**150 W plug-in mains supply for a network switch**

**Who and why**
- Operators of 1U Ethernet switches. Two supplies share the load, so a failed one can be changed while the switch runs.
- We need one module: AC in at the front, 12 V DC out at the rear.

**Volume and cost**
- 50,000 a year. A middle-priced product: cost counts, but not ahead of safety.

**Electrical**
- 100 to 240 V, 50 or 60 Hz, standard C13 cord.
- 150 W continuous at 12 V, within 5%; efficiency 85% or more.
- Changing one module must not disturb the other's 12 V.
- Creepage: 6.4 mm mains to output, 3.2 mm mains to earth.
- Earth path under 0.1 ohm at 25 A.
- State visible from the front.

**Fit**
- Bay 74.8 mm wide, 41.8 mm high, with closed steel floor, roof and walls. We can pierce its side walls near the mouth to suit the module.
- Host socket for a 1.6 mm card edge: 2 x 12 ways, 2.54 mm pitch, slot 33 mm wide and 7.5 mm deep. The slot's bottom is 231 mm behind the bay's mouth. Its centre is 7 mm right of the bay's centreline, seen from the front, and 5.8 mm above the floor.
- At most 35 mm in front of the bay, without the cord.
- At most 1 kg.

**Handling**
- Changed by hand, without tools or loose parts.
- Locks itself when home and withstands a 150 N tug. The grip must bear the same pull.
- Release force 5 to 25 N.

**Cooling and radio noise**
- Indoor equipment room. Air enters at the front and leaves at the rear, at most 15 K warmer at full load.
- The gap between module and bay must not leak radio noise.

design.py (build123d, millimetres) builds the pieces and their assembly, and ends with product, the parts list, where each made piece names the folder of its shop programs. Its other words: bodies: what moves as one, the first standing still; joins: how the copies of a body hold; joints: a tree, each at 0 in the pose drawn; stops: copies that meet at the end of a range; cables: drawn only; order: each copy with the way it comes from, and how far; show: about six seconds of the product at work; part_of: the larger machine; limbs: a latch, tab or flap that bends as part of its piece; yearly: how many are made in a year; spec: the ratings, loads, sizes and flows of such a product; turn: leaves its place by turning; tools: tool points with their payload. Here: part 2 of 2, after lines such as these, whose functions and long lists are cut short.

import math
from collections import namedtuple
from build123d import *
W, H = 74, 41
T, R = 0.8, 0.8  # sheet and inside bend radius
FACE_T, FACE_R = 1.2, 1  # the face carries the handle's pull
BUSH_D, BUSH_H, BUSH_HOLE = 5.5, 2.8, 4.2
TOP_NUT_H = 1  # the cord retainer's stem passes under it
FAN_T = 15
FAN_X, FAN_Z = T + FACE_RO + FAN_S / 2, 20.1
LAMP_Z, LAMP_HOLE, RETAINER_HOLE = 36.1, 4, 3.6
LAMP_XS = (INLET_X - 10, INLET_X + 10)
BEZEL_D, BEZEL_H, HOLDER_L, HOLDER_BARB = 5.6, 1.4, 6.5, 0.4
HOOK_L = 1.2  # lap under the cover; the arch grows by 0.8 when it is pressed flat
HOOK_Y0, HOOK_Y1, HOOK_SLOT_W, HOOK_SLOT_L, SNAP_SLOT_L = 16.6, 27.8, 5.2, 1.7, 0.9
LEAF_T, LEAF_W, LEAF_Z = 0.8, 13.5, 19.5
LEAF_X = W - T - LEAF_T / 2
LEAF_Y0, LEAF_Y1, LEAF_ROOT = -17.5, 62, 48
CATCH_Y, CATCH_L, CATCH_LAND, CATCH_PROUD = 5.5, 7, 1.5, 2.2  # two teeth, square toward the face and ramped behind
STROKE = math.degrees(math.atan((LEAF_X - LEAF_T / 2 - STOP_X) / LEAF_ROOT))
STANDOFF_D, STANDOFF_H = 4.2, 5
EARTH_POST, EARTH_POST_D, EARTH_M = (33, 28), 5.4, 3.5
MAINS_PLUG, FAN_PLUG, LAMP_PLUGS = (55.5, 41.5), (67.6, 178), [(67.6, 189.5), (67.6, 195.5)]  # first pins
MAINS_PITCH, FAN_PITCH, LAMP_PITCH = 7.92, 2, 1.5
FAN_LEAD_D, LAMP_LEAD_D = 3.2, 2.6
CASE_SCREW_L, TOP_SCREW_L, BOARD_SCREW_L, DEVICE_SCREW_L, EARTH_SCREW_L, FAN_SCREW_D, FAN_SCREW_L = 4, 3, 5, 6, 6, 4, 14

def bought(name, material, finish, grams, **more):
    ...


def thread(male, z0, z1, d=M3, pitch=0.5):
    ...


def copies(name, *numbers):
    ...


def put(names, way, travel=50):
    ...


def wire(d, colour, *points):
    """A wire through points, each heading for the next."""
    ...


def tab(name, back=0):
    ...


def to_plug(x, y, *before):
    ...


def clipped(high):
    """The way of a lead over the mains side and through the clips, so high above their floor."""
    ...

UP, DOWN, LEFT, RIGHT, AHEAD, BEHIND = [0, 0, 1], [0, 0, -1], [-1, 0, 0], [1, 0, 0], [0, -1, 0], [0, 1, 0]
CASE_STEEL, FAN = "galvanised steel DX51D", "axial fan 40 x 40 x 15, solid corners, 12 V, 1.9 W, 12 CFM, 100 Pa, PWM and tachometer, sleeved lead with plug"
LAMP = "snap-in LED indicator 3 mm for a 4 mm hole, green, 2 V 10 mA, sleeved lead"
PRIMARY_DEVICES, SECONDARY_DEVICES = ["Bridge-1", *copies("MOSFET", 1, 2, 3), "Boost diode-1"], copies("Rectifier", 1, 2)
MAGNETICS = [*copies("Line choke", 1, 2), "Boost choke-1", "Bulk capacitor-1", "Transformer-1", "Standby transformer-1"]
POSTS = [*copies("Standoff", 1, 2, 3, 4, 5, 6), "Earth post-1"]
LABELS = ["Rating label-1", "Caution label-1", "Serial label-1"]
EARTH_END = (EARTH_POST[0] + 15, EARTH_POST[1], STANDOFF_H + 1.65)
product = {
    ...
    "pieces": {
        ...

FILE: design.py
        "Fan frame": bought(FAN, "pbt, glass-filled", "black plastic", 15),
        "Fan rotor": bought(FAN, "pbt, glass-filled, on a steel ring magnet", "black plastic", 10),
        "Mains inlet": bought("IEC appliance inlet C14, 10 A 250 V, snap-in, 1.2 mm panel", "PA6 V0", "black plastic", 11),
        "Lamp": bought(LAMP, "epoxy", "grey plastic", 0.15),
        "Lamp holder": bought(LAMP, "PA6 V0", "black plastic", 0.1),

        "Bridge": bought("bridge rectifier GBU4J, 600 V 4 A, 3 W", "epoxy", "black plastic", 4),
        "MOSFET": bought("MOSFET TO-220F, insulated, 600 V 11 A, 1.2 W", "epoxy", "black plastic", 2),
        "Boost diode": bought("ultrafast diode TO-220F, insulated, 600 V 5 A, 0.6 W", "epoxy", "black plastic", 2),
        "Rectifier": bought("rectifier MOSFET TO-220F, insulated, 60 V 45 A, 1 W", "epoxy", "black plastic", 2),
        "Line choke": bought("common-mode choke 2 x 10 mH, 2.5 A, 0.5 W", "ferrite and copper", "copper", 14),
        "Boost choke": bought("boost choke PQ26/20, 250 uH, 50 turns, 6.5 A peak at 0.27 T, sense winding 5 turns, 1.3 W", "ferrite and copper", "yellow plastic", 45),
        "Bulk capacitor": bought("electrolytic capacitor 120 uF 450 V, snap-in, 22 x 30, 105 C", "aluminium", "black plastic", 18),
        "Transformer": bought("resonant transformer ETD29, 48 : 3 + 3 turns, 840 uH, leakage 140 uH, reinforced insulation, 2.5 W loss", "ferrite and copper", "yellow plastic", 55),
        "Standby transformer": bought("flyback transformer EE13, 104 : 14 turns, bias 20 turns, 1.4 mH, reinforced insulation, 0.2 W loss", "ferrite and copper", "yellow plastic", 6),
        "Sink pin": bought("knurled solder pin 2 x 10 with collar", "brass, tinned", "tin", 0.3),
        **{name: bought(f"countersunk screw M3 x {length}, 120 degree head 5.5, cross recess", "zinc steel", "zinc steel", 0.25, threads=thread(True, -0.7, -length))
           for name, length in (("Case screw", CASE_SCREW_L), ("Top screw", TOP_SCREW_L))},
        "Fan screw": bought("tapping screw 4 x 14, JIS B 1122 type 2, pan head", "zinc steel", "zinc steel", 1.6, threads=thread(True, 0, -FAN_SCREW_L, FAN_SCREW_D, -1.4)),
        "Board screw": {"bought": f"ISO7045 M3x{BOARD_SCREW_L}"},
        "Device screw": {"bought": f"ISO7045 M3x{DEVICE_SCREW_L}"},
        "Earth screw": bought("pan head screw M3.5 x 6, cross recess", "zinc steel", "zinc steel", 0.9, threads=thread(True, 0, -EARTH_SCREW_L, EARTH_M, 0.6)),
        "Lock washer": bought("toothed lock washer DIN 6798 A 3.7", "spring steel", "zinc steel", 0.08),
        "Earth terminal": bought("crimp ring terminal M3.5, 0.5-1.5 mm2", "copper, tinned", "tin", 0.5),
        "Earth post": bought("self-clinching standoff M3.5 x 5 for thin sheet, from 0.63", "zinc steel", "zinc steel", 0.6, threads=thread(False, STANDOFF_H, 0, EARTH_M, 0.6)),
        "Standoff": bought("self-clinching standoff M3 x 5 for thin sheet, from 0.63", "zinc steel", "zinc steel", 0.35, threads=thread(False, STANDOFF_H, 0)),
        **{name: bought(f"miniature serrated rivet bush M3 for {t} sheet", "zinc steel", "zinc steel", 0.4, threads=thread(False, BUSH_H, -t))
           for name, t in (("Face bush", FACE_T), ("Cover bush", T))},
        "Top nut": bought("low-profile self-clinching nut M3", "zinc steel", "zinc steel", 0.2, threads=thread(False, TOP_NUT_H, -FACE_T)),
        "Wire clip": bought("self-adhesive wire clip, side entry", "PA6 V0", "white plastic", 0.3),
        "Rivet": bought("countersunk rivet 2.5 x 4, 120 degree head 4.6, as set", "steel", "zinc steel", 0.2, set=True),
    },
    "bodies": {"case": ["Base-1"], "impeller": ["Fan rotor-1"]},
    "joints": [{"name": "fan", "type": "hinge", "on": "case", "moves": "impeller", "at": [FAN_X, FACE_T, FAN_Z], "axis": BEHIND}],
    "limbs": [{"name": "latch", "of": "Latch leaf-1", "box": [[W - 5, LEAF_Y0 - 1, 0], [W + 5, LEAF_ROOT, H]], "at": [LEAF_X, LEAF_ROOT, LEAF_Z],
               "axis": DOWN, "range": [0, STROKE], "with": ["Paddle-1"]}],
    "stops": [{"joint": "latch", "at": STROKE, "between": ["latch", "Face plate-1"]}],
    "joins": [
        *[[post, "Base-1", "press"] for post in POSTS],
        *[[bush, "Face plate-1", "press"] for bush in (*copies("Face bush", 1, 2), "Top nut-1")],
        *[[bush, "Cover-1", "press"] for bush in copies("Cover bush", 1, 2, 3, 4)],
        *[[part, "Face plate-1", "snap"] for part in ("Mains inlet-1", *copies("Lamp holder", 1, 2))],
        ["Paddle-1", "Latch leaf-1", "snap"], ["Grounding strip-1", "Cover-1", "snap"],
        *[[f"Sink pin-{n}", "Primary sink-1" if n < 3 else "Secondary sink-1", "press"] for n in (1, 2, 3, 4)],
        *[[part, "Main board-1", "solder"] for part in PRIMARY_DEVICES + SECONDARY_DEVICES + MAGNETICS + copies("Sink pin", 1, 2, 3, 4)],
        *[[part, "Main board-1", "glue"] for part in ("Boost choke-1", "Bulk capacitor-1", "Transformer-1")],
        *[["Card header-1", board, "solder"] for board in ("Main board-1", "Control card-1")],
        *[[sticker, "Cover-1", "glue"] for sticker in ("Upper liner-1", *LABELS)],
        *[[sticker, "Base-1", "glue"] for sticker in ("Lower liner-1", *copies("Wire clip", 1, 2))], ["Airflow label-1", "Face plate-1", "glue"],
    ],
    # The mains wires are soldered and sleeved at the inlet. The fan's four cores and each lamp's two run in a 600 V sleeve with a wall of 0.4;
    # the lamps' contacts are clicked into their plugs once they have passed the face. The plugs are left out
    "cables": [
        wire(2.2, "brown", *to_plug(*MAINS_PLUG, tab("live"), tab("live", 3), (MAINS_PLUG[0], 37, 28))),
        wire(2.2, "blue", *to_plug(MAINS_PLUG[0] - MAINS_PITCH, MAINS_PLUG[1], tab("neutral"), tab("neutral", 3), (50, 31, 20), (48, 37, 28))),
        wire(2.4, "green", tab("earth"), tab("earth", 3), (63, EARTH_POST[1] + 1, 12), (EARTH_END[0] + 9, *EARTH_END[1:]), (EARTH_END[0] + 3, *EARTH_END[1:]), EARTH_END),
        wire(FAN_LEAD_D, "black", *to_plug(FAN_PLUG[0], FAN_PLUG[1] + 1.5 * FAN_PITCH, (FAN_X + 17, FACE_T + FAN_T, 31), (FAN_X + 19, 23, 33), (52, 32, 33), *clipped(1.7), (70, 172, 20))),
        *[wire(LAMP_LEAD_D, "black", *to_plug(LAMP_PLUGS[i][0], LAMP_PLUGS[i][1] + LAMP_PITCH / 2, (x, HOLDER_L, LAMP_Z), (x, 16, LAMP_Z), (58 + 9 * i, 30, 35),
                                              *clipped(4.6 + LAMP_LEAD_D * i), (70, 186, 25 + 3 * i))) for i, x in enumerate(LAMP_XS)],
    ],

    "order": [
        {"put": ["Base-1"]},
        put(POSTS, DOWN, 10),
        put(["Latch leaf-1"], LEFT, 10),
        put(copies("Rivet", 1, 2), RIGHT, 10),
        {"group": "face", "steps": [{"put": ["Face plate-1"]}, put(copies("Face bush", 1, 2), UP, 5), put(["Top nut-1"], DOWN, 5),
                                    *[put([f"Lamp holder-{n}", f"Lamp-{n}"], AHEAD, 10) for n in (1, 2)], put(["Mains inlet-1"], AHEAD)]},
        {"put": ["@face"], "path": [[T + 0.1, 0, 0], [0, -60, 0]]},
        put(copies("Case screw", 5, 6), DOWN, 10),
        put(["Paddle-1"], AHEAD, 20),
        put(["Fan frame-1", "Fan rotor-1"], UP),
        put(["Handle-1"], AHEAD, 20),
        put(copies("Fan screw", 1, 2, 3, 4), AHEAD),
        put(["Lower liner-1"], UP),
        {"group": "primary", "steps": [{"put": ["Primary sink-1"]}, put(copies("Sink pin", 1, 2), DOWN, 10), put(PRIMARY_DEVICES, RIGHT, 10),
                                       put(copies("Device screw", 1, 2, 3, 4, 5), RIGHT, 15)]},
        {"group": "secondary", "steps": [{"put": ["Secondary sink-1"]}, put(copies("Sink pin", 3, 4), DOWN, 10), put(SECONDARY_DEVICES, RIGHT, 10),
                                         put(copies("Device screw", 6, 7), RIGHT, 15)]},
        {"group": "card", "steps": [{"put": ["Control card-1"]}, put(["Card header-1"], LEFT, 10)]},
        {"group": "board", "steps": [{"put": ["Main board-1"]}, put(["@primary"], UP), put(["@secondary"], UP), put(["@card"], UP), put(MAGNETICS, UP)]},
        put(["@board"], UP),
        put(copies("Board screw", 1, 2, 3, 4, 5, 6), UP),
        put(["Earth terminal-1"], UP), put(["Lock washer-1"], UP), put(["Earth screw-1"], UP),
        put(copies("Wire clip", 1, 2), UP),
        {"group": "lid", "steps": [{"put": ["Cover-1"]}, put(["Upper liner-1"], DOWN), put(copies("Cover bush", 1, 2), RIGHT, 5),
                                   put(copies("Cover bush", 3, 4), LEFT, 5),
                                   {"put": ["Grounding strip-1"], "turn": {"at": [0, HOOK_Y0, H - T / 2], "axis": RIGHT, "angle": 16}, "path": [[0, -HOOK_L, 0], [0, 0, 10]]}]},
        put(["@lid"], UP),
        put(copies("Case screw", 1, 2), LEFT, 10), put(copies("Case screw", 3, 4), RIGHT, 10), put(["Top screw-1"], UP, 10),
        put(LABELS, UP, 10), put(["Airflow label-1"], AHEAD, 30),
    ],
    "show": [{"light": True, "seconds": 1}, {"move": {"fan": -2160}, "seconds": 3, "steady": True}, {"light": False, "seconds": 0.4},
             {"move": {"latch": STROKE}, "seconds": 0.9}, {"move": {"latch": 0}, "seconds": 0.7}],
    "spec": {
        "size": [W + CATCH_PROUD, None, None], "grams": 730, "watts": 150,  # the width is over the catch
        "volts": 230,  # it runs on 100 to 240 V
        "mates": [["Mains inlet-1", "C14"], ["Face plate-1", "fan 40 seat"]],
        "swap": {"pull": AHEAD, "grip": "Handle-1", "release": "latch", "tools": False},
        "air": {"in": AHEAD, "watts": 20, "rise": 15},
        "live": {"Primary sink-1": 375},
        "amps": {"Main board-1": 12.5},
        "loads": [{"on": "Handle-1", "newtons": 150, "way": AHEAD}],
    },
}
